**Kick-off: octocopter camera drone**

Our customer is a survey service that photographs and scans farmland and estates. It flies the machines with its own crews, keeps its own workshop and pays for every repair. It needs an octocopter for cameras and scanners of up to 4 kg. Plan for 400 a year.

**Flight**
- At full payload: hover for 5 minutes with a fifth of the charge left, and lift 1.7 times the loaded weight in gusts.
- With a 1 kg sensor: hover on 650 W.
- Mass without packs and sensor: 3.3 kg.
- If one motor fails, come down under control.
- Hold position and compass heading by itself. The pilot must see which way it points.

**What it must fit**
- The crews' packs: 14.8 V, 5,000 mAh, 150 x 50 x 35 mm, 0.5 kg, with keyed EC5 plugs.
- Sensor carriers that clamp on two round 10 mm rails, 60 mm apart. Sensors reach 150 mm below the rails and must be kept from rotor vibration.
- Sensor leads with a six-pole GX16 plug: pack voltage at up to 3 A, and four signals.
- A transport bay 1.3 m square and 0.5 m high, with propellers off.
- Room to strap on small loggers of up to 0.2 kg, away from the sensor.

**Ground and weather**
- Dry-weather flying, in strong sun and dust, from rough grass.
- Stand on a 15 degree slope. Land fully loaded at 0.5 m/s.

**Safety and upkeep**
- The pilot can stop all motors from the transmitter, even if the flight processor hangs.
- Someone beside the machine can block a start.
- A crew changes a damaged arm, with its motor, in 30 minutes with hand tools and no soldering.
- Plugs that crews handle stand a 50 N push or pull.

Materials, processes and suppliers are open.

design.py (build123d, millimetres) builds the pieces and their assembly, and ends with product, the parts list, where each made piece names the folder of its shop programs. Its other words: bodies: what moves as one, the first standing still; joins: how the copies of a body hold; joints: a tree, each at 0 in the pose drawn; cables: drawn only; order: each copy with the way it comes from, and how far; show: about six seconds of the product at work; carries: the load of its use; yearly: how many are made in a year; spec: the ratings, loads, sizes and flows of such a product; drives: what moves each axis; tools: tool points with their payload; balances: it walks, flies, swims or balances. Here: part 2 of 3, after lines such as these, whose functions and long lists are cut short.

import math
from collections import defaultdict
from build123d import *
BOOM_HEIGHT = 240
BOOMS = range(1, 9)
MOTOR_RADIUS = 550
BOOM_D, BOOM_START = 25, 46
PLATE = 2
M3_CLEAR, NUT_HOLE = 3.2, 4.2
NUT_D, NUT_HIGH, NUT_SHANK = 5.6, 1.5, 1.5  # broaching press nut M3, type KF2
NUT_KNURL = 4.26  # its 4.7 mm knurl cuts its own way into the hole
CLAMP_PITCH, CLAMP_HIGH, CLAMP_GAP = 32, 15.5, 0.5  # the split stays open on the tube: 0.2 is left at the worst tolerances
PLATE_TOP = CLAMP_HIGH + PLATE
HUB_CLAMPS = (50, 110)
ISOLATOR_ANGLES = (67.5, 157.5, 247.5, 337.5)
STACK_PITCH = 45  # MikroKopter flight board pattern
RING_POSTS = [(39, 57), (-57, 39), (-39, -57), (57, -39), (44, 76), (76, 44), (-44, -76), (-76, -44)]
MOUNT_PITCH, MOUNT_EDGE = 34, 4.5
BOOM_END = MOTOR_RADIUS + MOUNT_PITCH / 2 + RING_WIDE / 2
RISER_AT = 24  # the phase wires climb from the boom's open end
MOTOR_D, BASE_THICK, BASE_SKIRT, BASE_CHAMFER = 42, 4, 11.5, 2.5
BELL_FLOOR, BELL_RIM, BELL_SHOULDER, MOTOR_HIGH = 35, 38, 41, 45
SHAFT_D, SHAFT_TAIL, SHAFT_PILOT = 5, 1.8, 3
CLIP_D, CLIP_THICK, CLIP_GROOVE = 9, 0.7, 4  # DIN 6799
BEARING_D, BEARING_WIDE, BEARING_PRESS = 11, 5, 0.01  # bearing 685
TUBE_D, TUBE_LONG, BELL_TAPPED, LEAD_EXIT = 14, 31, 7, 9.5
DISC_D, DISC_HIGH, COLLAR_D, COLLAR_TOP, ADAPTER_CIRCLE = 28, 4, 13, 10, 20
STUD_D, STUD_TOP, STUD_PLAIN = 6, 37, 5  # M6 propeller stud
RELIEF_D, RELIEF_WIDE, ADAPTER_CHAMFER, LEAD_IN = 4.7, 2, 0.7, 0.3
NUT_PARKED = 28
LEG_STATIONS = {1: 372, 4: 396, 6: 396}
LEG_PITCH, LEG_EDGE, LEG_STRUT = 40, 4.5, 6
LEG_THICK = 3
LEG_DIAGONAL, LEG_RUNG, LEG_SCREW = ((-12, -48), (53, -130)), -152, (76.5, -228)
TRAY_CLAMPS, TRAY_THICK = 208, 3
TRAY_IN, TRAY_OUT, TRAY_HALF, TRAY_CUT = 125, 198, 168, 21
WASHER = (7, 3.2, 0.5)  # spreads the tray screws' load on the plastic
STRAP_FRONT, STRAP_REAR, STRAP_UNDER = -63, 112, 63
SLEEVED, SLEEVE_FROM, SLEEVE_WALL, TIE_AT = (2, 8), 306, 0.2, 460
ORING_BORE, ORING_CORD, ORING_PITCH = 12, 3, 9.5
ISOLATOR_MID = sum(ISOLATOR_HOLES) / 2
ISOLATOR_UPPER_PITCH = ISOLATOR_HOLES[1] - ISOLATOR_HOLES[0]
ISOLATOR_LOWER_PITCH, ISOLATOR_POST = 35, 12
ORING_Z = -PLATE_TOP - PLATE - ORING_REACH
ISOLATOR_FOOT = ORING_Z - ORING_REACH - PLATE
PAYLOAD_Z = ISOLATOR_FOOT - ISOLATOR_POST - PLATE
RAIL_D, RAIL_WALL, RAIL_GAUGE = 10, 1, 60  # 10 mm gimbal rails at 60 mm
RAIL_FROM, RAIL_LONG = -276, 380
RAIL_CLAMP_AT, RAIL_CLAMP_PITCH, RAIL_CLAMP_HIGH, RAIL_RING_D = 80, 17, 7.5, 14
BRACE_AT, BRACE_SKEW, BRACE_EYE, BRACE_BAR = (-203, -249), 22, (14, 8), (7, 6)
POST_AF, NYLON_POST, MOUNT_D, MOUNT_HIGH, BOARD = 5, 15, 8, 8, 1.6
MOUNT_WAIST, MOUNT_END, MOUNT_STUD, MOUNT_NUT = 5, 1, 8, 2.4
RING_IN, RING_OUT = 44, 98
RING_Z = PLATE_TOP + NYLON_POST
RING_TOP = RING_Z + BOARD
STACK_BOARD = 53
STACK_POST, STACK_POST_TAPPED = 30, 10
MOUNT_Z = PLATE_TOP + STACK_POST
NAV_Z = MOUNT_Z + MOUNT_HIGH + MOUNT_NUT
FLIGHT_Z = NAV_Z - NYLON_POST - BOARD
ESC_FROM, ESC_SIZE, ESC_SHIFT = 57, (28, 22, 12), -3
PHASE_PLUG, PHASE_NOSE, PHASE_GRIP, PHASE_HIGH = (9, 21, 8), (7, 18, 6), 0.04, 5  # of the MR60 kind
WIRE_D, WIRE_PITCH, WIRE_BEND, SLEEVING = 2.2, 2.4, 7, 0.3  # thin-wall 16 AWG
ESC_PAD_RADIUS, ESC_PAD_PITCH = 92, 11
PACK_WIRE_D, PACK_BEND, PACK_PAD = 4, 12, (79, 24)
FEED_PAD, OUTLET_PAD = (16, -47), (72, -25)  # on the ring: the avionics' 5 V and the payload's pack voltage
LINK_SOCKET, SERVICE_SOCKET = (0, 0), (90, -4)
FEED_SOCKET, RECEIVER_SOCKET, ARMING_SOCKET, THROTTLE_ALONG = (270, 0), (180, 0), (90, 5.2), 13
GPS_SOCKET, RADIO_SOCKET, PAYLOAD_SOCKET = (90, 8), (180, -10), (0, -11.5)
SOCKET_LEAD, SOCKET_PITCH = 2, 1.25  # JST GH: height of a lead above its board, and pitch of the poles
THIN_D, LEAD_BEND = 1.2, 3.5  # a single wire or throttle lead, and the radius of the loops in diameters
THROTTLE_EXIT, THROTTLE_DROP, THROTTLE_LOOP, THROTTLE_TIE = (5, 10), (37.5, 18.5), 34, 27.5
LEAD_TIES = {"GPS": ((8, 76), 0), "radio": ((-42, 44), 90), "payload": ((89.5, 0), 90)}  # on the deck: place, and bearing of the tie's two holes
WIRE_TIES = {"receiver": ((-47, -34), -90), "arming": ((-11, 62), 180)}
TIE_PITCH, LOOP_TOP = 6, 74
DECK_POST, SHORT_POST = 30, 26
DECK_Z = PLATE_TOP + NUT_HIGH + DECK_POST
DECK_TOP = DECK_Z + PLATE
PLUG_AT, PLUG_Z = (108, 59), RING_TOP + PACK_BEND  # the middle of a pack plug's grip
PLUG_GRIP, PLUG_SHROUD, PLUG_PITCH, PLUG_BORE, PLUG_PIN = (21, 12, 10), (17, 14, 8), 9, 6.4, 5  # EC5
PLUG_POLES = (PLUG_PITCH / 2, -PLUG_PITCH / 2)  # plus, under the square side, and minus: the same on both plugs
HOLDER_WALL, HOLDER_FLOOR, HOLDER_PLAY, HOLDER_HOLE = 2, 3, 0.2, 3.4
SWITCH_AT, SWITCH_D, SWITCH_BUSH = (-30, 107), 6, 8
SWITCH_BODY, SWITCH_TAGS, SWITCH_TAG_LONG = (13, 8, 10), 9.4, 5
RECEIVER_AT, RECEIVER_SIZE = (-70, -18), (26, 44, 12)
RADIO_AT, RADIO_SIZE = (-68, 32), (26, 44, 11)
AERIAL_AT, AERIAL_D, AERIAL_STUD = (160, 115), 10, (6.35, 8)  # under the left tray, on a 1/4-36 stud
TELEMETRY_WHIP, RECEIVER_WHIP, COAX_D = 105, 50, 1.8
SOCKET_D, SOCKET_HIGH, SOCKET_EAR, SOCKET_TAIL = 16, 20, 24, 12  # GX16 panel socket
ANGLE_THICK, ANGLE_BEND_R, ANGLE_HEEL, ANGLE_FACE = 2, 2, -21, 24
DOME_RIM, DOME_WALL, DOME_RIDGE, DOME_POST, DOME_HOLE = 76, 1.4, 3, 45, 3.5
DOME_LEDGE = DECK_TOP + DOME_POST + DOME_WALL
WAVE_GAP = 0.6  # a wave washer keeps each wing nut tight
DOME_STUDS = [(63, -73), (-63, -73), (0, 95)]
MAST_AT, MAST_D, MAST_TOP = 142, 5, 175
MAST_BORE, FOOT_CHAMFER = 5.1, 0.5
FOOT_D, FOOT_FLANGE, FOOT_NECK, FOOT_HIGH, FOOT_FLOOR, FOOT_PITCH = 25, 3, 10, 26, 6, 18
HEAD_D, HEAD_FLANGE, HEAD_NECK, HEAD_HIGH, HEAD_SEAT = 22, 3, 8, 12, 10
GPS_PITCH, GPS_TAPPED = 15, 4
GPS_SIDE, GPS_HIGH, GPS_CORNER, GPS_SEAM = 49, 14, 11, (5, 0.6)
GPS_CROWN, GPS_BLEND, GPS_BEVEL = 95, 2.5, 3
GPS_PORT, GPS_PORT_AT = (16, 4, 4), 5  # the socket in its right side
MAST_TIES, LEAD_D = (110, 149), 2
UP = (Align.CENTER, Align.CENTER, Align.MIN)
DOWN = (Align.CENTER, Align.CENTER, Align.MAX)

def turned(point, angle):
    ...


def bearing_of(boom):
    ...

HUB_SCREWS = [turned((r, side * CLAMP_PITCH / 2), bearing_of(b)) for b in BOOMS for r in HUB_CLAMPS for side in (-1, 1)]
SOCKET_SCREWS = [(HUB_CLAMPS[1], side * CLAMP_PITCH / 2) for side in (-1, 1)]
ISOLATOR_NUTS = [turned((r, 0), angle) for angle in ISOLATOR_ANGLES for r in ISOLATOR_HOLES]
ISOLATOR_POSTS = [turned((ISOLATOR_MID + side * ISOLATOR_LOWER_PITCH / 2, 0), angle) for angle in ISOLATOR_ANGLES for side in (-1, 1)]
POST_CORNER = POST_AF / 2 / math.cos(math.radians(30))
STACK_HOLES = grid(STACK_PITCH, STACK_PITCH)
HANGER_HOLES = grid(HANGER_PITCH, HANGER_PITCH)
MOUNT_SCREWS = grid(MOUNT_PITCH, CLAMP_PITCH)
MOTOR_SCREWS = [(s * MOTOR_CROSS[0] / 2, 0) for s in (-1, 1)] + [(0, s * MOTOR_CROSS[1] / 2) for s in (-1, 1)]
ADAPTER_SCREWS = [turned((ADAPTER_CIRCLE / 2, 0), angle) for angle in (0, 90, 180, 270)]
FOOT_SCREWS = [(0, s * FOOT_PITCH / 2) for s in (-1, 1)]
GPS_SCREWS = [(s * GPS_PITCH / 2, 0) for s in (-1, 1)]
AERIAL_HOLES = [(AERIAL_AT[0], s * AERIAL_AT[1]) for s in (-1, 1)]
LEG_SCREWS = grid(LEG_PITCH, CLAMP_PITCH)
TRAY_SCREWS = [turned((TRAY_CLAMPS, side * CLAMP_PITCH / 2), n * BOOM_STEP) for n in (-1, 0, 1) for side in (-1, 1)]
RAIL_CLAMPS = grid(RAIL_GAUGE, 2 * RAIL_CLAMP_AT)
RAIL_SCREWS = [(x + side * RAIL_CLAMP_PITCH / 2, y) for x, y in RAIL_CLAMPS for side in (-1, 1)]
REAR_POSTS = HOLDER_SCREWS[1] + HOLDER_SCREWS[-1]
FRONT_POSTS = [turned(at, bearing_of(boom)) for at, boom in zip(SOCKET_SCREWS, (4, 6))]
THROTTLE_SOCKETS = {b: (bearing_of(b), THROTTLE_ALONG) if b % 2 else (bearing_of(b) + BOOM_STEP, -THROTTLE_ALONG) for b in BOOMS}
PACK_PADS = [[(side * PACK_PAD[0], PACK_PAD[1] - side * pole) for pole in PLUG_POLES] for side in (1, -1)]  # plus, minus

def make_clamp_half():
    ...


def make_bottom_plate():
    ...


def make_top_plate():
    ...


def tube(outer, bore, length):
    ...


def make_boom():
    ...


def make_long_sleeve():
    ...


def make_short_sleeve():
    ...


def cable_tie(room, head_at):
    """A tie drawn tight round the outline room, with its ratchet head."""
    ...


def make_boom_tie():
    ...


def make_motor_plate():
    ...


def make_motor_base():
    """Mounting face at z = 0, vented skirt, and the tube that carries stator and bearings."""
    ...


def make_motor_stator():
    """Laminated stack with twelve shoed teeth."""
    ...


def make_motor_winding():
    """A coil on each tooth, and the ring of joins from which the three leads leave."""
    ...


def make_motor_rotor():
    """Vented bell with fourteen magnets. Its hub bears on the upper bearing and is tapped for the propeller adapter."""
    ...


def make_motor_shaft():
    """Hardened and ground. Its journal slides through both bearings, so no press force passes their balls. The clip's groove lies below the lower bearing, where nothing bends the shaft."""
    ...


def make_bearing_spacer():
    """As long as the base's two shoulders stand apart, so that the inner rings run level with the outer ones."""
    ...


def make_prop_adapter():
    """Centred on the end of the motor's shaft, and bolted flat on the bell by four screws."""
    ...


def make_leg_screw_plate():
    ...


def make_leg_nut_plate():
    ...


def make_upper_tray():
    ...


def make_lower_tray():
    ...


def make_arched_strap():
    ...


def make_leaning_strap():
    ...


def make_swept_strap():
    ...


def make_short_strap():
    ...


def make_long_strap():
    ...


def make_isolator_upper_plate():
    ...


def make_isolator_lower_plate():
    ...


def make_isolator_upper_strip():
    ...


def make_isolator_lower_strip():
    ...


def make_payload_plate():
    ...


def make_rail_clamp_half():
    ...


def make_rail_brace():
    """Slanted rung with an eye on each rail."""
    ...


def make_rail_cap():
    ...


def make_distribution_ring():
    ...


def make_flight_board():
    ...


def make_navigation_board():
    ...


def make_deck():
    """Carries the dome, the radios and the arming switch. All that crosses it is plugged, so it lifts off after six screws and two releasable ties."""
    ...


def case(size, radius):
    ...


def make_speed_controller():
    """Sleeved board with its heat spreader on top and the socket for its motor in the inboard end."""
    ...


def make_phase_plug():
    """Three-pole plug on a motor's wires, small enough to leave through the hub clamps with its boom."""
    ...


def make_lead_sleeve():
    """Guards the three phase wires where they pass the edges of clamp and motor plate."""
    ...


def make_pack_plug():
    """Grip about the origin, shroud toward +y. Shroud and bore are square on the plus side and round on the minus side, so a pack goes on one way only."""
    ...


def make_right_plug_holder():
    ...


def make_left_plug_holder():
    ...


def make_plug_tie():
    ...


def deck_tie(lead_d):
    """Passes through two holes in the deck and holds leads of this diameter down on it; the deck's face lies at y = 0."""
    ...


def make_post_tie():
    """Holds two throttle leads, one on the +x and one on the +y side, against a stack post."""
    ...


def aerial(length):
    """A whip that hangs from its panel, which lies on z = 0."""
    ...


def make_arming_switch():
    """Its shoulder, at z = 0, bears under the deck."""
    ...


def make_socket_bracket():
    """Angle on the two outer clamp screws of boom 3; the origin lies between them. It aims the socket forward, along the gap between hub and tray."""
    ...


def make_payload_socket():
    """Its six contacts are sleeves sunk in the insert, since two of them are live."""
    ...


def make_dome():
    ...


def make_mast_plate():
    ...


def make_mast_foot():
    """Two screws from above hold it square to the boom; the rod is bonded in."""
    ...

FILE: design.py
def make_mast_head():
    """Platform for the GPS unit, its top at z = 0. It is bonded on the rod in a jig that holds its two screw holes in line with the boom, which sets the compass's heading."""
    with BuildPart() as head:
        Cylinder(HEAD_D / 2, HEAD_FLANGE, align=DOWN)
        Cylinder(HEAD_NECK / 2, HEAD_HIGH, align=DOWN)
        with Locations((0, 0, -HEAD_HIGH)):
            Cylinder(MAST_BORE / 2, HEAD_SEAT, align=UP, mode=Mode.SUBTRACT)
        with Locations(*GPS_SCREWS):
            Cylinder(M3_CLEAR / 2, HEAD_FLANGE, align=DOWN, mode=Mode.SUBTRACT)
    return head.part


def make_mast():
    """Glass fibre, so that with its 31 g top it swings at 34 Hz: far below the rotors' 58 to 77 Hz in hover. Its next mode, 430 Hz, lies above every blade passage."""
    with BuildPart() as rod:
        Cylinder(MAST_D / 2, MAST_TOP - HEAD_HIGH + HEAD_SEAT - PLATE_TOP - FOOT_FLOOR, align=UP)
    return rod.part


def make_mast_tie():
    with BuildSketch() as room:
        with Locations((LEAD_D / 2, 0)):
            SlotOverall(MAST_D + LEAD_D + 0.4, MAST_D)
    return cable_tie(Pos(0.2, 0) * room.sketch, (-MAST_D / 2 - 2, 0))


def make_gps_unit():
    with BuildPart() as unit:
        with BuildSketch():
            RectangleRounded(GPS_SIDE, GPS_SIDE, GPS_CORNER)
        extrude(amount=GPS_HIGH + 1)
        with Locations((0, 0, GPS_HIGH - GPS_CROWN)):
            Sphere(GPS_CROWN, rotation=(90, 0, 0), mode=Mode.INTERSECT)
        fillet(unit.faces().filter_by(GeomType.SPHERE).edges(), GPS_BLEND)
        chamfer(unit.faces().sort_by(Axis.Z)[0].edges(), GPS_BEVEL)
        seam_at, seam = GPS_SEAM
        with BuildSketch(Plane.XY.offset(seam_at)):
            Rectangle(2 * GPS_SIDE, 2 * GPS_SIDE)
            RectangleRounded(GPS_SIDE - 2 * seam, GPS_SIDE - 2 * seam, GPS_CORNER - seam, mode=Mode.SUBTRACT)
        extrude(amount=seam, mode=Mode.SUBTRACT)
        with Locations((0, (GPS_PORT[1] - GPS_SIDE) / 2, GPS_PORT_AT)):
            Box(*GPS_PORT, mode=Mode.SUBTRACT)
        with Locations(*GPS_SCREWS):
            Cylinder(1.5, GPS_TAPPED, align=UP, mode=Mode.SUBTRACT)
    return unit.part


# ---------------------------------------------------------------- standard parts
def cap_screw(length):
    with BuildPart() as screw:
        Cylinder(2.75, 3, align=UP)
        Cylinder(1.5, length, align=DOWN)
        with BuildSketch(Plane.XY.offset(3)):
            RegularPolygon(1.25, 6, major_radius=False)
        extrude(amount=-1.6, mode=Mode.SUBTRACT)
    return screw.part


def button_screw(length):
    with BuildPart() as screw:
        with BuildSketch(Plane.XZ):
            with BuildLine():
                Polyline((1.2, 1.65), (0, 1.65), (0, -length), (1.5, -length), (1.5, 0), (2.85, 0), (2.85, 0.25))
                RadiusArc((2.85, 0.25), (1.2, 1.65), -3)
            make_face()
        revolve(axis=Axis.Z)
        with BuildSketch(Plane.XY.offset(1.65)):
            RegularPolygon(1, 6, major_radius=False)
        extrude(amount=-1, mode=Mode.SUBTRACT)
    return screw.part


def hex_nut(flats, high, bore, collar=0):
    """A nut or a hexagon spacer tapped through; collar is the height of a lock nut's insert."""
    with BuildPart() as nut:
        with BuildSketch():
            RegularPolygon(flats / 2, 6, major_radius=False)
        extrude(amount=high)
        if collar:
            with Locations((0, 0, high)):
                Cone(0.47 * flats, 0.4 * flats, collar, align=UP)
        Cylinder(bore / 2, high + collar, align=UP, mode=Mode.SUBTRACT)
    return nut.part


def spacer(high, stud=0, tapped=7):
    """Hexagon spacer, tapped at its foot, with a stud or a second tapped hole at its top."""
    with BuildPart() as post:
        with BuildSketch():
            RegularPolygon(POST_AF / 2, 6, major_radius=False)
        extrude(amount=high)
        Cylinder(1.5, tapped, align=UP, mode=Mode.SUBTRACT)
        with Locations((0, 0, high)):
            if stud:
                Cylinder(1.5, stud, align=UP)
            else:
                Cylinder(1.5, tapped, align=DOWN, mode=Mode.SUBTRACT)
    return post.part


def make_rubber_mount():
    """A waisted gel body between two studded discs."""
    with BuildPart() as mount:
        Cylinder(MOUNT_WAIST / 2, MOUNT_HIGH, align=UP)
        with Locations((0, 0, 0), (0, 0, MOUNT_HIGH - MOUNT_END)):
            Cylinder(MOUNT_D / 2, MOUNT_END, align=UP)
        with Locations((0, 0, MOUNT_HIGH / 2)):
            Cylinder(1.5, MOUNT_HIGH + 2 * MOUNT_STUD)
    return mount.part


def make_press_nut():
    with BuildPart() as nut:
        Cylinder(NUT_D / 2, NUT_HIGH, align=UP)
        Cylinder(NUT_KNURL / 2, NUT_SHANK, align=DOWN)
        Cylinder(1.5, 4, mode=Mode.SUBTRACT)
    return nut.part


def make_wing_nut():
    with BuildPart() as nut:
        Cone(3, 2.4, 3.9, align=UP)
        with BuildSketch(Plane.XZ):
            Polygon((2, 1.4), (7.5, 5.5), (7.5, 7), (5.1, 7.8), (2, 3.9), align=None)
            mirror(about=Plane.YZ)
        extrude(amount=0.6, both=True)
        Cylinder(1.5, 8, align=UP, mode=Mode.SUBTRACT)
    return nut.part


def make_shaft_clip():
    with BuildPart() as clip:
        with BuildSketch():
            Circle(CLIP_D / 2)
            Circle(CLIP_GROOVE / 2, mode=Mode.SUBTRACT)
            Polygon((0, -1.7), (5, -2.4), (5, 2.4), (0, 1.7), align=None, mode=Mode.SUBTRACT)
        extrude(amount=CLIP_THICK)
    return clip.part


def make_o_ring():
    with BuildPart() as ring:
        Torus((ORING_BORE + ORING_CORD) / 2, ORING_CORD / 2)
    return ring.part


# ================================================================ places, joins and order of assembly
HUB = Pos(0, 0, BOOM_HEIGHT)
FLIP, ALONG_X, ALONG_Y = Rot(180, 0, 0), Rot(0, 90, 0), Rot(-90, 0, 0)
ABOVE, BELOW = [0, 0, 1], [0, 0, -1]
places, joins, rotors = defaultdict(list), [], {}


def place(piece, at):
    """Notes one more copy of a piece, and gives its name."""
    places[piece].append(at)
    return f"{piece}-{len(places[piece])}"


def place_at(piece, frame, points, z=0, turn=Location()):
    return [place(piece, frame * Pos(x, y, z) * turn) for x, y in points]


def point(frame, x=0, y=0, z=0):
    return [round(v, 3) for v in (frame * Pos(x, y, z)).position]


def way(frame, x=0, y=0, z=0):
    return [round(v, 6) for v in ((frame * Pos(x, y, z)).position - frame.position).normalized()]


def on_boom(boom, radius=0):
    return HUB * Rot(0, 0, bearing_of(boom)) * Pos(radius, 0, 0)


def put(copies, source=None, travel=50, **how):
    return {"put": [copies] if isinstance(copies, str) else copies, **({"from": source, "travel": travel} if source else {}), **how}


def join(copies, other, kind):
    joins.extend([copy, other, kind] for copy in ([copies] if isinstance(copies, str) else copies))


def nutted(plate, frame, points, turn=Location()):
    """Steps that press nuts into a plate; frame lies on the face that takes them."""
    nuts = place_at("Press nut", frame, points, turn=turn)
    join(nuts, plate, "press")
    return [put(nuts, way(frame * turn, z=1), 10)]


def clamps(frame, stations):
    """Lower and upper halves of the clamps at these stations along the frame's x. Their screws draw them onto the boom across the gap."""
    return [place_at("Clamp half", frame, [(x, 0) for x in stations], turn=turn) for turn in (FLIP, Location())]


def hub_steps():
    bottom = place("Bottom plate", HUB * Pos(0, 0, -PLATE_TOP))
    top = place("Top plate", HUB * Pos(0, 0, CLAMP_HIGH))
    halves = [clamps(on_boom(b), HUB_CLAMPS) for b in BOOMS]
    steps = [put(bottom), *nutted(bottom, HUB * Pos(0, 0, -CLAMP_HIGH), ISOLATOR_NUTS),
             put([c for lower, _ in halves for c in lower], ABOVE), put(list(booms.values()), ABOVE), put([c for _, upper in halves for c in upper], ABOVE)]
    top_steps = [put(top), *nutted(top, HUB * Pos(0, 0, PLATE_TOP), HUB_SCREWS),
                 put(place_at("Nylon post", HUB, RING_POSTS, PLATE_TOP), ABOVE), put(place_at("Screw M3x8", HUB, RING_POSTS, CLAMP_HIGH, FLIP), BELOW, 15),
                 put(stack_posts, ABOVE), put(place_at("Screw M3x8", HUB, STACK_HOLES, CLAMP_HIGH, FLIP), BELOW, 15)]
    screws = place_at("Screw M3x40", HUB, [at for at in HUB_SCREWS if at not in SOCKET_SCREWS + REAR_POSTS], -PLATE_TOP, FLIP)
    screws += place_at("Screw M3x45", HUB, SOCKET_SCREWS + REAR_POSTS, -PLATE_TOP, FLIP)
    return [*steps, {"group": "top plate", "steps": top_steps}, put("@top plate", ABOVE), put(screws, BELOW, 55)]


def sleeve_steps(boom):
    sleeves = [place("Long sleeve", on_boom(boom, SLEEVE_FROM) * ALONG_X), place("Short sleeve", on_boom(boom, BOOM_END - MOUNT_PITCH) * ALONG_X)]
    tie = place("Boom tie", on_boom(boom, TIE_AT) * ALONG_X)
    join(sleeves, booms[boom], "crimp")  # shrunk on by heat
    join(tie, sleeves[0], "tie")
    outward = way(on_boom(boom), x=1)
    return [put(sleeves[0], outward, 300), put(sleeves[1], outward), put(tie, in_place="tied")]


def motor_steps(boom):
    """The bearings are pressed into the base by their outer rings. Bell and shaft then slide in by hand, and the clip shuts inner rings and spacer in against the bell's hub.
    The motor is bought whole."""
    mount = on_boom(boom, MOTOR_RADIUS)
    face = mount * Pos(0, 0, PLATE_TOP)
    hub = face * Pos(0, 0, MOTOR_HIGH)
    base, stator, winding, bell, shaft = (place(f"Motor {name}", face) for name in ("base", "stator", "winding", "rotor", "shaft"))
    seats = [face, face * Pos(0, 0, TUBE_LONG - BEARING_WIDE)]
    outer, inner = [place("Bearing outer ring", s) for s in seats], [place("Bearing inner ring", s) for s in seats]
    between = place("Bearing spacer", face * Pos(0, 0, BEARING_WIDE))
    clip, adapter = place("Shaft clip", face * Pos(0, 0, -CLIP_THICK)), place("Prop adapter", hub)
    screws = place_at("Screw M3x8", hub, ADAPTER_SCREWS, DISC_HIGH)
    washer, nut = place("Prop washer", hub * Pos(0, 0, COLLAR_TOP)), place("Prop nut", hub * Pos(0, 0, NUT_PARKED))
    rotors[f"rotor {boom}"] = [bell, shaft, *inner, between, clip, adapter, *screws, washer, nut]
    join(outer, base, "press")
    join(clip, shaft, "snap")
    plate = place("Motor plate", mount * Pos(0, 0, CLAMP_HIGH))
    motor = [put([base, stator, winding]), put([outer[0], inner[0]], BELOW, 10), put(between, ABOVE, 30), put([outer[1], inner[1]], ABOVE, 10),
             put([bell, shaft], ABOVE), put(clip, way(mount, x=-1), 25)]
    unit = [put(plate), *nutted(plate, face, MOUNT_SCREWS), {"group": f"motor {boom}", "steps": motor}, put(f"@motor {boom}", ABOVE, 15),
            put(place_at("Screw M3x6", mount, MOTOR_SCREWS, CLAMP_HIGH, FLIP), BELOW, 15),
            put(adapter, ABOVE, 15), put(screws, ABOVE, 15), put(washer, ABOVE, 30), put(nut, ABOVE, 10)]
    lower, upper = clamps(mount, (-MOUNT_PITCH / 2, MOUNT_PITCH / 2))
    return [put(lower, BELOW, 20), put(upper, ABOVE, 20), {"group": f"drive {boom}", "steps": unit}, put(f"@drive {boom}", ABOVE),
            put(place_at("Screw M3x35", mount, MOUNT_SCREWS, -CLAMP_HIGH, FLIP), BELOW), put(place("Lead sleeve", mount * Pos(RISER_AT, 0, WIRE_BEND)), way(mount, x=1), 15)]


def leg_steps(boom):
    hip = on_boom(boom, LEG_STATIONS[boom])
    across = hip * ALONG_Y  # z across the boom, y downward
    left, right = way(hip, y=1), way(hip, y=-1)
    nut_plate = place("Tail leg plate" if boom == 1 else "Leg nut plate", hip)
    screw_plate = place("Leg screw plate", hip)
    foot, outside = [(LEG_SCREW[0], -LEG_SCREW[1])], CLAMP_HIGH + LEG_THICK
    nuts = [put(nut_plate), *nutted(nut_plate, across * Pos(0, 0, -outside), LEG_SCREWS, FLIP), *nutted(nut_plate, across * Pos(0, 0, -LEG_THICK), foot, FLIP)]
    near, far = clamps(across, (-LEG_PITCH / 2, LEG_PITCH / 2))
    return [put(near, right, 20), put(far, left, 20), {"group": f"leg {boom}", "steps": nuts}, put(f"@leg {boom}", right), put(screw_plate, left),
            put(place_at("Screw M3x40", across, LEG_SCREWS, outside) + place_at("Screw M3x8", across, foot, LEG_THICK), left)]


def isolator_steps(angle):
    middle = HUB * Rot(0, 0, angle) * Pos(ISOLATOR_MID, 0, 0)
    ends = lambda pitch: [(-pitch / 2, 0), (pitch / 2, 0)]
    upper = place("Isolator upper plate", middle * Pos(0, 0, -PLATE_TOP - PLATE))
    upper_strip = place("Isolator upper strip", middle * Pos(0, 0, -PLATE_TOP - 2 * PLATE))
    lower = place("Isolator lower plate", middle * Pos(0, 0, ISOLATOR_FOOT))
    lower_strip = place("Isolator lower strip", middle * Pos(0, 0, ISOLATOR_FOOT + PLATE))
    rings = [place_at("O-ring", middle, [(n * ORING_PITCH + s * (ORING_CORD + 0.1) / 2, 0) for n in (-1, 0, 1)], ORING_Z, ALONG_X) for s in (-1, 1)]
    outward = way(middle, x=1)
    steps = [put(lower), put(rings[0], ABOVE, 20), put(rings[1], ABOVE, 20), put(lower_strip, outward),
             put(place_at("Isolator post", middle, ends(ISOLATOR_LOWER_PITCH), ISOLATOR_FOOT - ISOLATOR_POST), BELOW, 15),
             put(place_at("Screw M3x8", middle, ends(ISOLATOR_LOWER_PITCH), ISOLATOR_FOOT + 2 * PLATE), ABOVE, 25), put(upper, ABOVE, 15), put(upper_strip, outward, 65)]
    return [{"group": f"isolator {angle}", "steps": steps}, put(f"@isolator {angle}", BELOW),
            put(place_at("Screw M3x10", middle, ends(ISOLATOR_UPPER_PITCH), -PLATE_TOP - 2 * PLATE, FLIP), BELOW, 40)]


def payload_steps():
    plate, rail_z = place("Payload plate", HUB * Pos(0, 0, PAYLOAD_Z)), PAYLOAD_Z - RAIL_CLAMP_HIGH
    ends = [(s * RAIL_GAUGE / 2, RAIL_FROM) for s in (-1, 1)]
    rails, caps = place_at("Rail", HUB, ends, rail_z, ALONG_Y), place_at("Rail cap", HUB, ends, rail_z, ALONG_Y)
    upper, lower = (place_at("Rail clamp half", HUB, RAIL_CLAMPS, rail_z, Rot(0, 0, 90) * turn) for turn in (Location(), FLIP))
    braces = place_at("Rail brace", HUB, [(0, y) for y in BRACE_AT], rail_z)
    for rail, cap in zip(rails, caps):
        join(braces, rail, "glue")
        join(cap, rail, "press")
    return [{"group": "payload plate", "steps": [put(plate), *nutted(plate, HUB * Pos(0, 0, PAYLOAD_Z + PLATE), RAIL_SCREWS)]}, put("@payload plate", BELOW),
            put(place_at("Screw M3x6", HUB, ISOLATOR_POSTS, PAYLOAD_Z, FLIP), BELOW, 15), put(upper, BELOW, 20), put(rails, BELOW), put(lower, BELOW, 20),
            put(place_at("Screw M3x20", HUB, RAIL_SCREWS, rail_z - RAIL_CLAMP_HIGH, FLIP), BELOW, 25),
            put(braces[0], [0, -1, 0], 100), put(braces[1], [0, -1, 0], 60), put(caps, [0, -1, 0], 20)]


def power_steps():
    """All power leads are soldered into the ring on the bench, over a preheater. The plugs then drop into their holders with their leads on."""
    foot = HUB * Pos(HUB_CLAMPS[1], 0, PLATE_TOP + NUT_HIGH) * Rot(0, 0, -90)
    panel = foot * Pos(ANGLE_FACE + ANGLE_THICK, 0, SOCKET_HIGH) * ALONG_X
    ring = place("Distribution ring", HUB * Pos(0, 0, RING_Z))
    controllers = [place("Speed controller", on_boom(b, ESC_FROM + ESC_SIZE[0] / 2) * Pos(0, ESC_SHIFT, RING_TOP)) for b in BOOMS]
    phase_plugs = [place("Phase plug", on_boom(b, ESC_FROM) * Pos(0, ESC_SHIFT, RING_TOP + PHASE_HIGH)) for b in BOOMS]
    joins.extend([plug, controller, "press"] for plug, controller in zip(phase_plugs, controllers))  # held by its sprung contacts
    join(controllers, ring, "glue")  # foam tape
    spots = [(side * PLUG_AT[0], PLUG_AT[1]) for side in (1, -1)]
    holders = [place(f"{hand} plug holder", HUB * Pos(*at, PLATE_TOP)) for hand, at in zip(("Right", "Left"), spots)]
    plugs, ties = place_at("Pack plug", HUB, spots, PLUG_Z), place_at("Plug tie", HUB, spots, PLUG_Z - HOLDER_FLOOR / 2, Rot(90, 0, 0))
    for tie, plug, holder in zip(ties, plugs, holders):
        join([plug, holder], tie, "tie")
    return [put(place("Socket bracket", foot), ABOVE), put(place_at("Lock nut M3", HUB, SOCKET_SCREWS, PLATE_TOP + NUT_HIGH + ANGLE_THICK), ABOVE),
            put(place("Payload socket", panel), way(foot, x=1), 20), put(place("Socket nut", panel * Pos(0, 0, -ANGLE_THICK) * FLIP * Rot(0, 0, 90)), way(foot, x=-1), 20),
            put(holders, ABOVE), put(place_at("Short deck post", HUB, REAR_POSTS, DECK_Z - SHORT_POST), ABOVE), put(place_at("Deck post", HUB, FRONT_POSTS, DECK_Z - DECK_POST), ABOVE),
            {"group": "ring", "steps": [put(ring), put(controllers, ABOVE)]}, put("@ring", ABOVE), put(place_at("Nylon nut", HUB, RING_POSTS, RING_TOP), ABOVE, 15),
            put(plugs, ABOVE, 15), put(ties, in_place="tied"), *[put(plug, way(on_boom(b), x=-1), PHASE_NOSE[0] + 2) for b, plug in zip(BOOMS, phase_plugs)]]


def stack_steps():
    """The two boards are screwed together aside and lowered over the mounts. A spanner on the nut under the board keeps the gel from twisting while the top nut is tightened."""
    ties = [place("Post tie", at * Pos(0, 0, THROTTLE_TIE - PLATE_TOP)) for at in places["Stack post"]]
    joins.extend([tie, post, "tie"] for tie, post in zip(ties, stack_posts))
    boards = [put(place("Flight board", HUB * Pos(0, 0, FLIGHT_Z))), put(place_at("Nylon post", HUB, HANGER_HOLES, FLIGHT_Z + BOARD), ABOVE),
              put(place_at("Screw M3x8", HUB, HANGER_HOLES, FLIGHT_Z, FLIP), BELOW, 15), put(place("Navigation board", HUB * Pos(0, 0, NAV_Z)), ABOVE),
              put(place_at("Nylon nut", HUB, HANGER_HOLES, NAV_Z + BOARD), ABOVE, 15)]
    return [put(ties, in_place="tied"), put(place_at("Rubber mount", HUB, STACK_HOLES, MOUNT_Z), ABOVE), put(place_at("Nylon nut", HUB, STACK_HOLES, NAV_Z - MOUNT_NUT), ABOVE, 15),
            {"group": "stack", "steps": boards}, put("@stack", ABOVE), put(place_at("Nylon nut", HUB, STACK_HOLES, NAV_Z + BOARD), ABOVE, 15)]


def deck_steps():
    deck = place("Deck", HUB * Pos(0, 0, DECK_Z))
    radios = place_at("Receiver", HUB, [RECEIVER_AT], DECK_TOP) + place_at("Telemetry radio", HUB, [RADIO_AT], DECK_TOP)
    join(radios, deck, "glue")  # foam tape
    tied = lambda piece, at, bearing, z=DECK_TOP, tip=90: place(piece, HUB * Pos(*at, z) * Rot(0, 0, bearing) * Rot(tip, 0, 0))
    ties = [*[tied("Lead tie", *at) for at in LEAD_TIES.values()], tied("Wire tie", *WIRE_TIES["receiver"]), tied("Wire tie", *WIRE_TIES["arming"], DECK_Z, -90)]
    join(ties, deck, "tie")
    steps = [put(deck), put(place_at("Dome post", HUB, DOME_STUDS, DECK_TOP), ABOVE), put(place_at("Screw M3x6", HUB, DOME_STUDS, DECK_Z, FLIP), BELOW, 15),
             put(place_at("Arming switch", HUB, [SWITCH_AT], DECK_Z), BELOW, 25), put(place_at("Switch nut", HUB, [SWITCH_AT], DECK_TOP), ABOVE, 20), put(radios, ABOVE),
             put(ties, in_place="tied")]
    return [{"group": "deck", "steps": steps}, put("@deck", ABOVE, 80), put(place_at("Screw M3x6", HUB, FRONT_POSTS + REAR_POSTS, DECK_TOP), ABOVE, 15)]


def mast_steps():
    mount = on_boom(1, MAST_AT)
    top = mount * Pos(0, 0, MAST_TOP)
    plate, foot = place("Mast plate", mount * Pos(0, 0, CLAMP_HIGH)), place("Mast foot", mount * Pos(0, 0, PLATE_TOP))
    base = [put(plate), *nutted(plate, mount * Pos(0, 0, PLATE_TOP), MOUNT_SCREWS), *nutted(plate, mount * Pos(0, 0, CLAMP_HIGH), FOOT_SCREWS, FLIP),
            put(foot, ABOVE), put(place_at("Screw M3x8", mount, FOOT_SCREWS, PLATE_TOP + FOOT_FLANGE), ABOVE, 15)]
    rod, head = place("Mast", mount * Pos(0, 0, PLATE_TOP + FOOT_FLOOR)), place("Mast head", top)
    unit = [put(place("GPS unit", top)), put(head, BELOW, 15), put(place_at("Screw M3x6", top, GPS_SCREWS, -HEAD_FLANGE, FLIP), BELOW, 15)]
    ties = [place("Mast tie", mount * Pos(0, 0, z) * Rot(0, 0, -90)) for z in MAST_TIES]
    join([foot, head], rod, "glue")
    join(ties, rod, "tie")
    lower, upper = clamps(mount, (-MOUNT_PITCH / 2, MOUNT_PITCH / 2))
    return [put(lower, BELOW, 20), put(upper, ABOVE, 20), {"group": "mast foot", "steps": base}, put("@mast foot", ABOVE),
            put(place_at("Screw M3x35", mount, MOUNT_SCREWS, -CLAMP_HIGH, FLIP), BELOW), put(rod, ABOVE),
            {"group": "GPS", "steps": unit}, put("@GPS", ABOVE, 15), put(ties, in_place="tied")]


def tray_steps(boom, upper_straps, lower_straps, aerials=()):
    frame = on_boom(boom)
    halves = [clamps(on_boom(b), [TRAY_CLAMPS]) for b in (boom - 1, boom, boom + 1)]
    upper, lower = place("Upper tray", frame * Pos(0, 0, CLAMP_HIGH)), place("Lower tray", frame * Pos(0, 0, -PLATE_TOP))
    above, below = ([place(piece, frame * Pos(0, y, 0)) for piece, y in straps] for straps in (upper_straps, lower_straps))
    join(above, upper, "tie")
    join(below, lower, "tie")
    underside = [put(lower), *nutted(lower, frame * Pos(0, 0, -PLATE_TOP), TRAY_SCREWS, FLIP)]
    for piece, hole in zip(aerials, AERIAL_HOLES):
        underside += [put(place_at(piece, frame, [hole], -PLATE_TOP), BELOW, 15), put(place_at("Aerial nut", frame, [hole], -CLAMP_HIGH), ABOVE, 15)]
    return [put([h[0][0] for h in halves], BELOW, 20), put([h[1][0] for h in halves], ABOVE, 20), put(upper, ABOVE),
            {"group": f"tray {boom}", "steps": underside}, put(f"@tray {boom}", BELOW),
            put(place_at("Washer M3", frame, TRAY_SCREWS, CLAMP_HIGH + TRAY_THICK), ABOVE, 10),
            put(place_at("Screw M3x40", frame, TRAY_SCREWS, CLAMP_HIGH + TRAY_THICK + WASHER[2]), ABOVE), put(above + below, in_place="threaded")]


def dome_steps():
    nuts = [place("Wing nut", HUB * Pos(x, y, DOME_LEDGE + WAVE_GAP) * Rot(0, 0, math.copysign(50, x))) for x, y in DOME_STUDS]
    return [put(place("Dome", HUB), path=[[0, 0, 40], [0, -20, 0], [0, 0, 80]]), put(place_at("Wave washer", HUB, DOME_STUDS, DOME_LEDGE), ABOVE), put(nuts, ABOVE)]


booms = {b: place("Boom", on_boom(b, BOOM_START) * ALONG_X) for b in BOOMS}
stack_posts = [place("Stack post", HUB * Rot(0, 0, angle) * Pos(STACK_PITCH / 2, STACK_PITCH / 2, PLATE_TOP)) for angle in (0, 90, 180, 270)]
order = [*hub_steps(), *[s for b in SLEEVED for s in sleeve_steps(b)], *[s for b in BOOMS for s in motor_steps(b)],
         *[s for a in ISOLATOR_ANGLES for s in isolator_steps(a)], *mast_steps(), *payload_steps(), *[s for b in LEG_STATIONS for s in leg_steps(b)],
         *tray_steps(3, [("Leaning strap", STRAP_FRONT), ("Swept strap", STRAP_REAR)], [("Short strap", -STRAP_UNDER), ("Long strap", STRAP_UNDER)]),
         *tray_steps(7, [("Arched strap", -STRAP_FRONT), ("Arched strap", -STRAP_REAR)], [("Long strap", STRAP_UNDER), ("Short strap", -STRAP_UNDER)],
                     ["Telemetry aerial", "Receiver aerial"]),
         *power_steps(), *stack_steps(), *deck_steps(), *dome_steps()]


# ================================================================ wiring
def cable(d, colour, frame, *stations):
    """Stations are (x, y, z) and the direction there, in the given frame."""
    return {"d": d, "finish": f"{colour} rubber", "through": [["frame", point(frame, *at), way(frame, *to)] for at, to in stations]}


OUT, IN, RISE, FALL, FORE = (1, 0, 0), (-1, 0, 0), (0, 0, 1), (0, 0, -1), (0, -1, 0)
FLIGHT_LEAD, NAV_LEAD = FLIGHT_Z + BOARD + SOCKET_LEAD, NAV_Z + BOARD + SOCKET_LEAD
DECK_LEAD = DECK_TOP + LEAD_D / 2


def at_socket(socket, z, before=0, heading=-1):
    """A station at a stack board's socket, or so far before its mouth, for a lead that heads into it (-1) or out of it (1)."""
    bearing, along = socket
    return (*turned((STACK_BOARD / 2 + before, along), bearing), z), (*turned((heading, 0), bearing), 0)


def looped(d, *corners):
    """Stations of a lead that runs from the first point to the last, and bends round those between."""
    corners, radius = [Vector(c) for c in corners], LEAD_BEND * d
    ways = [(b - a).normalized() for a, b in zip(corners, corners[1:])]
    stations = [(corners[0], ways[0])]
    for corner, before, after in zip(corners[1:], ways, ways[1:]):
        half = math.radians(before.get_angle(after)) / 2
        reach, inside = radius * math.tan(half), (after - before).normalized() * radius * (1 / math.cos(half) - 1)
        stations += [(corner - before * reach, before), (corner + inside, before + after), (corner + after * reach, after)]
    return [(tuple(at), tuple(to)) for at, to in [*stations, (corners[-1], ways[-1])]]


def before_socket(socket, z, distance):
    return at_socket(socket, z, distance)[0]

def throttle_cable(boom):
    """From its controller down through the ring, up through the tie on the nearest stack post, and on in a free loop. The leads of an odd and an even boom share a post."""
    edge, along = THROTTLE_SOCKETS[boom]
    beside, high = THROTTLE_EXIT[0], RING_TOP + THROTTLE_EXIT[1]
    leaving = [(*turned((r, beside), bearing_of(boom)), high) for r in (ESC_FROM, RING_IN + 1)]
    post, low, under = (STACK_PITCH / 2 + POST_CORNER + THIN_D / 2, STACK_PITCH / 2), PLATE_TOP + 2.5, FLIGHT_Z - 6
    corners = [(*THROTTLE_DROP, high), (*THROTTLE_DROP, low), (*post, low), (*post, under),
               (THROTTLE_LOOP, THROTTLE_ALONG, under), (THROTTLE_LOOP, THROTTLE_ALONG, FLIGHT_LEAD), (STACK_BOARD / 2, THROTTLE_ALONG, FLIGHT_LEAD)]
    return cable(THIN_D, "white", HUB, *looped(THIN_D, *leaving, *[(*turned((x, math.copysign(y, along)), edge), z) for x, y, z in corners]))


def drive_cables(boom):
    """Three phase wires from the plug through the boom, the controller's two power leads, and its throttle lead."""
    frame, lead_z, plug_back, turn = on_boom(boom), RING_TOP + PHASE_HIGH, ESC_FROM - PHASE_PLUG[0], WIRE_BEND
    drop, exit_z, riser = plug_back - turn, PLATE_TOP + LEAD_EXIT, MOTOR_RADIUS + RISER_AT
    phases = [cable(WIRE_D, "black", frame, ((plug_back, y + ESC_SHIFT, lead_z), IN), ((drop, y + ESC_SHIFT, lead_z - turn), FALL), ((drop, y, PLATE_TOP + 2), FALL),
                    ((drop, y, turn), FALL), ((plug_back, y, 0), OUT), ((riser - turn, y, 0), OUT), ((riser, y, turn), RISE), ((riser, y, exit_z - turn), RISE),
                    ((riser - turn, y, exit_z), IN)) for y in (-WIRE_PITCH, 0, WIRE_PITCH)]
    power = [cable(WIRE_D, colour, frame, ((ESC_FROM + ESC_SIZE[0], y, RING_TOP + turn), OUT), ((ESC_PAD_RADIUS, y, RING_TOP), FALL))
             for colour, y in (("red", ESC_SHIFT - ESC_PAD_PITCH / 2), ("black", ESC_SHIFT + ESC_PAD_PITCH / 2))]
    return [*phases, *power, throttle_cable(boom)]


def pack_cables():
    """From each plug the two leads run forward, turn inward side by side, and drop into the ring."""
    leads = []
    for side, pads in zip((1, -1), PACK_PADS):
        for colour, pole, (x, y) in zip(("red", "black"), PLUG_POLES, pads):
            start, level = side * PLUG_AT[0] + pole, x + side * PACK_BEND
            leads.append(cable(PACK_WIRE_D, colour, HUB, ((start, PLUG_AT[1] - PLUG_GRIP[1] / 2, PLUG_Z), FORE), ((start, y + abs(start - level), PLUG_Z), FORE),
                               ((level, y, PLUG_Z), (-side, 0, 0)), ((x, y, RING_TOP), FALL)))
    return leads


def payload_cables():
    """Pack voltage from the ring's outlet and signals from the navigation board, over the deck's edge into the back of the socket."""
    x, tail, z = HUB_CLAMPS[1], SOCKET_TAIL - ANGLE_FACE - ANGLE_THICK, PLATE_TOP + NUT_HIGH + SOCKET_HIGH
    tie_x, tie_y = LEAD_TIES["payload"][0]
    return [cable(3, "red", HUB, ((*OUTLET_PAD, RING_TOP), RISE), ((*OUTLET_PAD, z + 9), RISE), ((OUTLET_PAD[0] + 8, OUTLET_PAD[1] + 7, z + 19), (8, 7, 0)),
                  ((x - 8, 2, z + 19), (1, 0.3, 0)), ((x + 3, 4, z + 9), FALL), ((x + 3, -6, z - 1), FORE), ((x + 3, tail, z - 1), FORE)),
            cable(LEAD_D, "black", HUB, *looped(LEAD_D, *[before_socket(PAYLOAD_SOCKET, NAV_LEAD, d) for d in (0, 12)], (tie_x - 32, tie_y - 5, LOOP_TOP), (tie_x - 12, tie_y, DECK_LEAD),
                                                (x - 3, tie_y, DECK_LEAD), (x - 3, tie_y, z - 2.5), (x - 3, tail, z - 2.5)))]


def aerial_cable(radio_at, radio_size, side):
    """Coax from the aerial, between the two left trays and up past the hub's rim to its radio; side is the sign of its y."""
    x, y, rise_x, rise_y, bend = -AERIAL_AT[0], side * AERIAL_AT[1], 4 - TRAY_IN, side * 28, 7
    foot, top = AERIAL_STUD[1] - PLATE_TOP, DECK_TOP + radio_size[2] / 2
    return cable(COAX_D, "black", HUB, ((x, y, foot), RISE), ((x, y - side * bend, foot + bend), (0, -side, 0)), ((rise_x - bend, rise_y, foot + bend), OUT),
                 ((rise_x, rise_y, foot + 2 * bend), RISE), ((rise_x, rise_y, top - bend), RISE), ((rise_x + bend, rise_y, top), OUT), ((radio_at[0] - radio_size[0] / 2, rise_y, top), OUT))


def receiver_cables():
    """Four wires side by side, through their tie and round in a Z to the flight board."""
    face, (tie_x, tie_y), level, wires = RECEIVER_AT[0] + RECEIVER_SIZE[0] / 2, WIRE_TIES["receiver"][0], DECK_TOP + THIN_D / 2, []
    for n, colour in zip((-1.5, -0.5, 0.5, 1.5), ("red", "white", "yellow", "black")):
        aside = n * SOCKET_PITCH
        x, y = tie_x + 10 + aside, tie_y - aside
        wires.append(cable(THIN_D, colour, HUB, ((face, y, DECK_TOP + 2.5), OUT),
                           *looped(THIN_D, (tie_x - 2, y, level), (x, y, level), (x, tie_y + 14, level), (x, -9, FLIGHT_LEAD), (x, -aside, FLIGHT_LEAD), (-STACK_BOARD / 2, -aside, FLIGHT_LEAD))))
    return wires


def arming_cables():
    """Two wires from the switch's tags, along the underside of the deck through their tie, and over an arch to the flight board."""
    (switch_x, switch_y), (tie_x, tie_y), wires = SWITCH_AT, WIRE_TIES["arming"][0], []
    tags, level, arch = DECK_Z - SWITCH_BODY[2] - SWITCH_TAG_LONG, DECK_Z - THIN_D / 2, NAV_Z - 1
    for s, colour in ((-1, "red"), (1, "black")):
        x, aside = switch_x + s * SWITCH_TAGS / 2, s * SOCKET_PITCH
        pole = (ARMING_SOCKET[0], ARMING_SOCKET[1] - aside)
        wires.append(cable(THIN_D, colour, HUB, ((x, switch_y, tags), FALL), ((x, switch_y - 4, tags - 4), FORE),
                           *looped(THIN_D, (x, switch_y - 8, tags), (x, switch_y - 8, level), (x, switch_y - 17, level), (tie_x + aside, tie_y + 8, level), (tie_x + aside, tie_y - 17, level),
                                   (tie_x + aside, tie_y - 17, arch), before_socket(pole, arch, 8), before_socket(pole, FLIGHT_LEAD, 8), before_socket(pole, FLIGHT_LEAD, 0))))
    return wires


def gps_cable():
    """From the socket in the unit's side, down the mast through two ties, along the deck through a third, and over an arch to the navigation board."""
    mast_x, port, (tie_x, tie_y) = MAST_D / 2 + LEAD_D / 2 + 0.2, MAST_TOP + GPS_PORT_AT, LEAD_TIES["GPS"][0]
    bulge = [(GPS_SIDE / 2 + 5.5, MAST_AT, z) for z in (port, port - 13)]
    return cable(LEAD_D, "#4a1c14", HUB, *looped(LEAD_D, (GPS_SIDE / 2 - GPS_PORT[1], MAST_AT, port), *bulge, (mast_x, MAST_AT, MAST_TIES[1] + 6.5), (mast_x, MAST_AT, DECK_LEAD),
                                                 (tie_x, tie_y + 40, DECK_LEAD), (tie_x, tie_y - 14, DECK_LEAD), (0, tie_y - 26, LOOP_TOP),
                                                 *[before_socket(GPS_SOCKET, NAV_LEAD, d) for d in (11, 0)]))


def avionics_cables():
    loop, (feed_x, feed_y) = (NAV_LEAD - FLIGHT_LEAD) / 2, FEED_PAD
    radio, (tie_x, tie_y) = RADIO_AT[0] + RADIO_SIZE[0] / 2, LEAD_TIES["radio"][0]
    return [
        cable(LEAD_D, "red", HUB, ((feed_x, feed_y, RING_TOP), RISE), ((feed_x, feed_y, FLIGHT_LEAD + 7), RISE), ((feed_x / 2, feed_y + 4, FLIGHT_LEAD + 17), (-feed_x, 8, 0)),
              (before_socket(FEED_SOCKET, FLIGHT_LEAD + 7, 10), FALL), at_socket(FEED_SOCKET, FLIGHT_LEAD, 3), at_socket(FEED_SOCKET, FLIGHT_LEAD)),
        cable(LEAD_D, "grey", HUB, at_socket(LINK_SOCKET, FLIGHT_LEAD, heading=1), at_socket(LINK_SOCKET, FLIGHT_LEAD, 5, 1),
              (before_socket(LINK_SOCKET, FLIGHT_LEAD + loop, 5 + loop), RISE), at_socket(LINK_SOCKET, NAV_LEAD, 5), at_socket(LINK_SOCKET, NAV_LEAD)),
        cable(LEAD_D, "black", HUB, ((radio, tie_y, DECK_TOP + 3), OUT),
              *looped(LEAD_D, (tie_x - 2, tie_y, DECK_LEAD), (tie_x + 11, tie_y, DECK_LEAD), *[before_socket(RADIO_SOCKET, NAV_LEAD, d) for d in (13, 0)])),
        *receiver_cables(), gps_cable(), *arming_cables(), aerial_cable(RADIO_AT, RADIO_SIZE, 1), aerial_cable(RECEIVER_AT, RECEIVER_SIZE, -1),
    ]


def copies(piece, shape):
    return [at * shape for at in places[piece]]


if __name__ == "__main__":
    assembly = Compound(children=[
        *copies("Bottom plate", make_bottom_plate()),  # Bottom plate
        *copies("Top plate", make_top_plate()),  # Top plate
        *copies("Clamp half", make_clamp_half()),  # Clamp half
        *copies("Boom", make_boom()),  # Boom
        *copies("Long sleeve", make_long_sleeve()),  # Long sleeve
        *copies("Short sleeve", make_short_sleeve()),  # Short sleeve
        *copies("Boom tie", make_boom_tie()),  # Boom tie
        *copies("Motor plate", make_motor_plate()),  # Motor plate
        *copies("Motor base", make_motor_base()),  # Motor base
        *copies("Motor stator", make_motor_stator()),  # Motor stator
        *copies("Motor winding", make_motor_winding()),  # Motor winding
        *copies("Motor rotor", make_motor_rotor()),  # Motor rotor
        *copies("Motor shaft", make_motor_shaft()),  # Motor shaft
        *copies("Bearing outer ring", tube(BEARING_D, 7, BEARING_WIDE)),  # Bearing outer ring
        *copies("Bearing inner ring", tube(6.9, SHAFT_D, BEARING_WIDE)),  # Bearing inner ring
        *copies("Bearing spacer", make_bearing_spacer()),  # Bearing spacer
        *copies("Shaft clip", make_shaft_clip()),  # Shaft clip
        *copies("Prop adapter", make_prop_adapter()),  # Prop adapter
        *copies("Prop washer", tube(12, 6.4, 1.6)),  # Prop washer
        *copies("Prop nut", hex_nut(10, 5.2, STUD_D, 1.8)),  # Prop nut
        *copies("Leg screw plate", make_leg_screw_plate()),  # Leg screw plate
        *copies("Leg nut plate", make_leg_nut_plate()),  # Leg nut plate
        *copies("Tail leg plate", make_leg_nut_plate()),  # Tail leg plate
        *copies("Upper tray", make_upper_tray()),  # Upper tray
        *copies("Lower tray", make_lower_tray()),  # Lower tray
        *copies("Arched strap", make_arched_strap()),  # Arched strap
        *copies("Leaning strap", make_leaning_strap()),  # Leaning strap
        *copies("Swept strap", make_swept_strap()),  # Swept strap
        *copies("Short strap", make_short_strap()),  # Short strap
        *copies("Long strap", make_long_strap()),  # Long strap
        *copies("Isolator upper plate", make_isolator_upper_plate()),  # Isolator upper plate
        *copies("Isolator lower plate", make_isolator_lower_plate()),  # Isolator lower plate
        *copies("Isolator upper strip", make_isolator_upper_strip()),  # Isolator upper strip
        *copies("Isolator lower strip", make_isolator_lower_strip()),  # Isolator lower strip
        *copies("O-ring", make_o_ring()),  # O-ring
        *copies("Isolator post", hex_nut(POST_AF, ISOLATOR_POST, 3)),  # Isolator post
        *copies("Payload plate", make_payload_plate()),  # Payload plate
        *copies("Rail", tube(RAIL_D, RAIL_D - 2 * RAIL_WALL, RAIL_LONG)),  # Rail
        *copies("Rail clamp half", make_rail_clamp_half()),  # Rail clamp half
        *copies("Rail brace", make_rail_brace()),  # Rail brace
        *copies("Rail cap", make_rail_cap()),  # Rail cap
        *copies("Distribution ring", make_distribution_ring()),  # Distribution ring
        *copies("Speed controller", make_speed_controller()),  # Speed controller
        *copies("Phase plug", make_phase_plug()),  # Phase plug
        *copies("Lead sleeve", make_lead_sleeve()),  # Lead sleeve
        *copies("Flight board", make_flight_board()),  # Flight board
        *copies("Navigation board", make_navigation_board()),  # Navigation board
        *copies("Rubber mount", make_rubber_mount()),  # Rubber mount
        *copies("Stack post", spacer(STACK_POST, tapped=STACK_POST_TAPPED)),  # Stack post
        *copies("Post tie", make_post_tie()),  # Post tie
        *copies("Lead tie", deck_tie(LEAD_D)),  # Lead tie
        *copies("Wire tie", deck_tie(THIN_D)),  # Wire tie
        *copies("Nylon post", spacer(NYLON_POST, 6)),  # Nylon post
        *copies("Nylon nut", hex_nut(5.5, MOUNT_NUT, 3)),  # Nylon nut
        *copies("Deck", make_deck()),  # Deck
        *copies("Deck post", spacer(DECK_POST)),  # Deck post
        *copies("Short deck post", spacer(SHORT_POST)),  # Short deck post
        *copies("Receiver", case(RECEIVER_SIZE, 1.5)),  # Receiver
        *copies("Telemetry radio", case(RADIO_SIZE, 1.5)),  # Telemetry radio
        *copies("Receiver aerial", aerial(RECEIVER_WHIP)),  # Receiver aerial
        *copies("Telemetry aerial", aerial(TELEMETRY_WHIP)),  # Telemetry aerial
        *copies("Aerial nut", hex_nut(8, 2, AERIAL_STUD[0])),  # Aerial nut
        *copies("Arming switch", make_arming_switch()),  # Arming switch
        *copies("Switch nut", hex_nut(8, 1.6, SWITCH_D)),  # Switch nut
        *copies("Pack plug", make_pack_plug()),  # Pack plug
        *copies("Right plug holder", make_right_plug_holder()),  # Right plug holder
        *copies("Left plug holder", make_left_plug_holder()),  # Left plug holder
        *copies("Plug tie", make_plug_tie()),  # Plug tie
        *copies("Socket bracket", make_socket_bracket()),  # Socket bracket
        *copies("Payload socket", make_payload_socket()),  # Payload socket
        *copies("Socket nut", hex_nut(19, 3, SOCKET_D)),  # Socket nut
        *copies("Dome", make_dome()),  # Dome
        *copies("Dome post", spacer(DOME_POST, 6)),  # Dome post
        *copies("Wing nut", make_wing_nut()),  # Wing nut
        *copies("Mast plate", make_mast_plate()),  # Mast plate
        *copies("Mast foot", make_mast_foot()),  # Mast foot
        *copies("Mast", make_mast()),  # Mast
        *copies("Mast head", make_mast_head()),  # Mast head
        *copies("Mast tie", make_mast_tie()),  # Mast tie
        *copies("GPS unit", make_gps_unit()),  # GPS unit
        *copies("Press nut", make_press_nut()),  # Press nut
        *copies("Lock nut M3", hex_nut(5.5, 2.4, 3, 1.6)),  # Lock nut M3
        *copies("Washer M3", tube(*WASHER)),  # Washer M3
        *copies("Wave washer", tube(*WASHER)),  # Wave washer
        *copies("Screw M3x45", cap_screw(45)),  # Screw M3x45
        *copies("Screw M3x40", cap_screw(40)),  # Screw M3x40
        *copies("Screw M3x35", cap_screw(35)),  # Screw M3x35
        *copies("Screw M3x20", button_screw(20)),  # Screw M3x20
        *copies("Screw M3x10", button_screw(10)),  # Screw M3x10
        *copies("Screw M3x8", button_screw(8)),  # Screw M3x8
        *copies("Screw M3x6", button_screw(6)),  # Screw M3x6
    ])


def made(piece, material, finish, **more):
    return {piece: {"folder": piece.lower().replace(" ", "_"), "material": material, "finish": finish, **more}}


def bought(name, material, finish, grams, *threads):
    return {"bought": name, "material": material, "finish": finish, "grams": grams, **({"threads": list(threads)} if threads else {})}


def thread(male, start, end, x=0, y=0, d=3, pitch=0.5):
    return {"male": male, "d": d, "pitch": pitch, "from": [x, y, start], "to": [x, y, end]}


LAMINATE, CARBON, BLACK, BLACK_STEEL = "phenolic laminate", "#1b1b1d plastic", "black plastic", "blackened steel"
BLACK_ANODISED, YELLOW = "#141416 anodised aluminium", "#c4f018 plastic"
MOTOR = "brushless outrunner motor 3512, 650 rpm/V, 14.8 V, 22 A steady, 35 A peak"
AERIAL_THREAD = {"d": AERIAL_STUD[0], "pitch": round(25.4 / 36, 3)}
STRAP = "hook-and-loop battery strap 25 mm"
LOADED_PLATES = ["Bottom plate", "Top plate", "Motor plate", "Leg screw plate", "Leg nut plate", "Isolator upper strip", "Isolator lower strip", "Mast plate"]
LIGHT_PLATES = ["Lower tray", "Isolator upper plate", "Isolator lower plate", "Payload plate", "Deck"]

product = {
    "name": "Survey octocopter",
    "yearly": 400,
    "pieces": {
        **{name: piece for plate in LOADED_PLATES for name, piece in made(plate, "aluminium 6061-T6", BLACK_ANODISED).items()},
        **{name: piece for plate in LIGHT_PLATES for name, piece in made(plate, LAMINATE, CARBON).items()},
        **made("Clamp half", "PA6-GF30", BLACK),
        **made("Prop adapter", "aluminium 7075-T6", BLACK_ANODISED, threads=[thread(True, STUD_TOP, COLLAR_TOP + STUD_PLAIN + RELIEF_WIDE, d=STUD_D, pitch=1)]),
        "Tail leg plate": {"folder": "leg_nut_plate", "material": "aluminium 6061-T6", "finish": "#d0281c anodised aluminium"},
        **made("Upper tray", "ASA", "white plastic"),
        **made("Dome", "ASA", "white plastic"),
        **made("Rail clamp half", "PA6-GF30", BLACK),
        **made("Rail brace", "PA12", BLACK),
        **made("Right plug holder", "PA12", BLACK),
        **made("Left plug holder", "PA12", BLACK),
        **made("Socket bracket", "aluminium 5052-H32", BLACK_ANODISED),
        **made("Mast foot", "aluminium 6061-T6", BLACK_ANODISED),
        **made("Mast head", "aluminium 6061-T6", "aluminium"),
        **made("Distribution ring", "FR4", BLACK),
        **made("Flight board", "FR4", "green plastic"),
        **made("Navigation board", "FR4", "green plastic"),
        "Boom": bought("roll-wrapped carbon fibre tube 25 x 23, 525 long", "carbon fibre", "#26262a plastic", 60),
        "Rail": bought("carbon fibre tube 10 x 8, 380 long", "carbon fibre", CARBON, 16),
        "Mast": bought("pultruded GRP rod 5 mm, black, E 40 GPa", "GRP", CARBON, 6),
        "Long sleeve": bought("heat-shrink sleeve 25 mm, long", "PVC", YELLOW, 4),
        "Short sleeve": bought("heat-shrink sleeve 25 mm, short", "PVC", YELLOW, 0.5),
        "Boom tie": bought("cable tie 2.5 x 140", "PA6", BLACK, 0.3),
        "Plug tie": bought("cable tie 2.5 x 100", "PA6", BLACK, 0.2),
        "Post tie": bought("cable tie 2.5 x 60", "PA6", BLACK, 0.1),
        "Wire tie": bought("cable tie 2.5 x 60", "PA6", BLACK, 0.1),
        "Lead tie": bought("releasable cable tie 2.5 x 100", "PA6", BLACK, 0.2),
        "Mast tie": bought("cable tie 2.5 x 80", "PA6", "white plastic", 0.1),
        "Rail cap": bought("rubber end cap for 10 mm tube", "rubber", "black rubber", 3),
        **{f"{lie} strap": bought(f"{STRAP}, {lie.lower()}", "fabric", "#1c1c1c fabric", 5) for lie in ("Arched", "Leaning", "Swept", "Short", "Long")},
        "Motor base": bought(MOTOR, "aluminium 6061-T6", BLACK_ANODISED, 14, *[thread(False, 0, BASE_THICK, x, y) for x, y in MOTOR_SCREWS]),
        "Motor stator": bought(MOTOR, "electrical steel M270-35A", "grey steel", 36),
        "Motor winding": bought(MOTOR, "copper", "copper", 22),
        "Motor rotor": bought(MOTOR, "mild steel S235", "black paint", 40, *[thread(False, MOTOR_HIGH, MOTOR_HIGH - BELL_TAPPED, x, y) for x, y in ADAPTER_SCREWS]),
        "Motor shaft": bought(MOTOR, "stainless steel 420", "stainless steel", 7),
        "Bearing spacer": bought(MOTOR, "aluminium 6061-T6", "aluminium", 0.7),
        "Bearing outer ring": {"bought": "BEARING 685"},
        "Bearing inner ring": {"bought": "BEARING 685"},
        "Shaft clip": {"bought": f"DIN6799 {CLIP_GROOVE}"},
        "Prop washer": {"bought": "ISO7089 M6"},
        "Prop nut": {"bought": "ISO7040 M6"},
        "O-ring": {"bought": f"ORING {ORING_BORE}x{ORING_CORD}", "material": "silicone", "finish": "black rubber"},
        "Speed controller": bought("brushless speed controller 40 A, 14.8 V, sensorless, with current limit", "FR4", BLACK, 20),
        "Phase plug": bought("motor plug MR60, 3 poles, 30 A steady, 60 A peak", "PA6", BLACK, 4),
        "Lead sleeve": bought("heat-shrink sleeve 6 mm", "PVC", BLACK, 0.2),
        "Receiver": bought("radio control receiver 2.4 GHz with one switched output, 5 V 0.1 A", "ABS", BLACK, 14),
        "Telemetry radio": bought("telemetry radio 433 MHz, 5 V 0.1 A", "ABS", BLACK, 14),
        "Receiver aerial": bought("whip aerial 2.4 GHz, panel mount, with coax lead", "TPU", BLACK, 6, thread(True, 0, AERIAL_STUD[1], **AERIAL_THREAD)),
        "Telemetry aerial": bought("helical whip aerial 433 MHz, panel mount, with coax lead", "TPU", BLACK, 11, thread(True, 0, AERIAL_STUD[1], **AERIAL_THREAD)),
        "Aerial nut": bought("panel nut 1/4-36", "brass C360", "nickel", 0.4, thread(False, 0, 2, **AERIAL_THREAD)),
        "GPS unit": bought("GPS and compass unit, 5 V 0.06 A", "ABS", "#2a2a2e plastic", 26, *[thread(False, 0, GPS_TAPPED, x, y) for x, y in GPS_SCREWS]),
        "Arming switch": bought("miniature toggle switch, gold contacts, 20 V 0.4 VA", "PBT-GF30", BLACK, 4, thread(True, 0, SWITCH_BUSH, d=SWITCH_D, pitch=0.75)),
        "Switch nut": bought("panel nut M6 x 0.75", "brass C360", "nickel", 0.4, thread(False, 0, 1.6, d=SWITCH_D, pitch=0.75)),
        "Pack plug": bought("battery plug EC5, polarised, 120 A", "PA6", BLACK, 7),
        "Payload socket": bought("panel socket GX16, 6 female poles, 5 A", "zinc", "nickel", 10, thread(True, 0, -8, d=SOCKET_D, pitch=1)),
        "Socket nut": bought("panel nut M16 x 1", "brass C360", "nickel", 2, thread(False, 0, 3, d=SOCKET_D, pitch=1)),
        "Deck post": bought("hexagon spacer M3 x 30, tapped both ends", "aluminium 6061-T6", BLACK_ANODISED, 1.5, thread(False, 0, 7), thread(False, DECK_POST, DECK_POST - 7)),
        "Short deck post": bought("hexagon spacer M3 x 26, tapped both ends", "aluminium 6061-T6", BLACK_ANODISED, 1.3, thread(False, 0, 7), thread(False, SHORT_POST, SHORT_POST - 7)),
        "Dome post": bought("hexagon spacer M3 x 45, with stud", "aluminium 6061-T6", BLACK_ANODISED, 2.6, thread(False, 0, 7), thread(True, DOME_POST, DOME_POST + 6)),
        "Isolator post": bought("hexagon spacer M3 x 12, tapped through", "aluminium 6061-T6", BLACK_ANODISED, 0.5, thread(False, 0, ISOLATOR_POST)),
        "Nylon post": bought("nylon spacer M3 x 15, with stud", "PA6", BLACK, 0.4, thread(False, 0, 7), thread(True, NYLON_POST, NYLON_POST + 6)),
        "Nylon nut": bought("nylon nut M3", "PA6", BLACK, 0.1, thread(False, 0, MOUNT_NUT)),
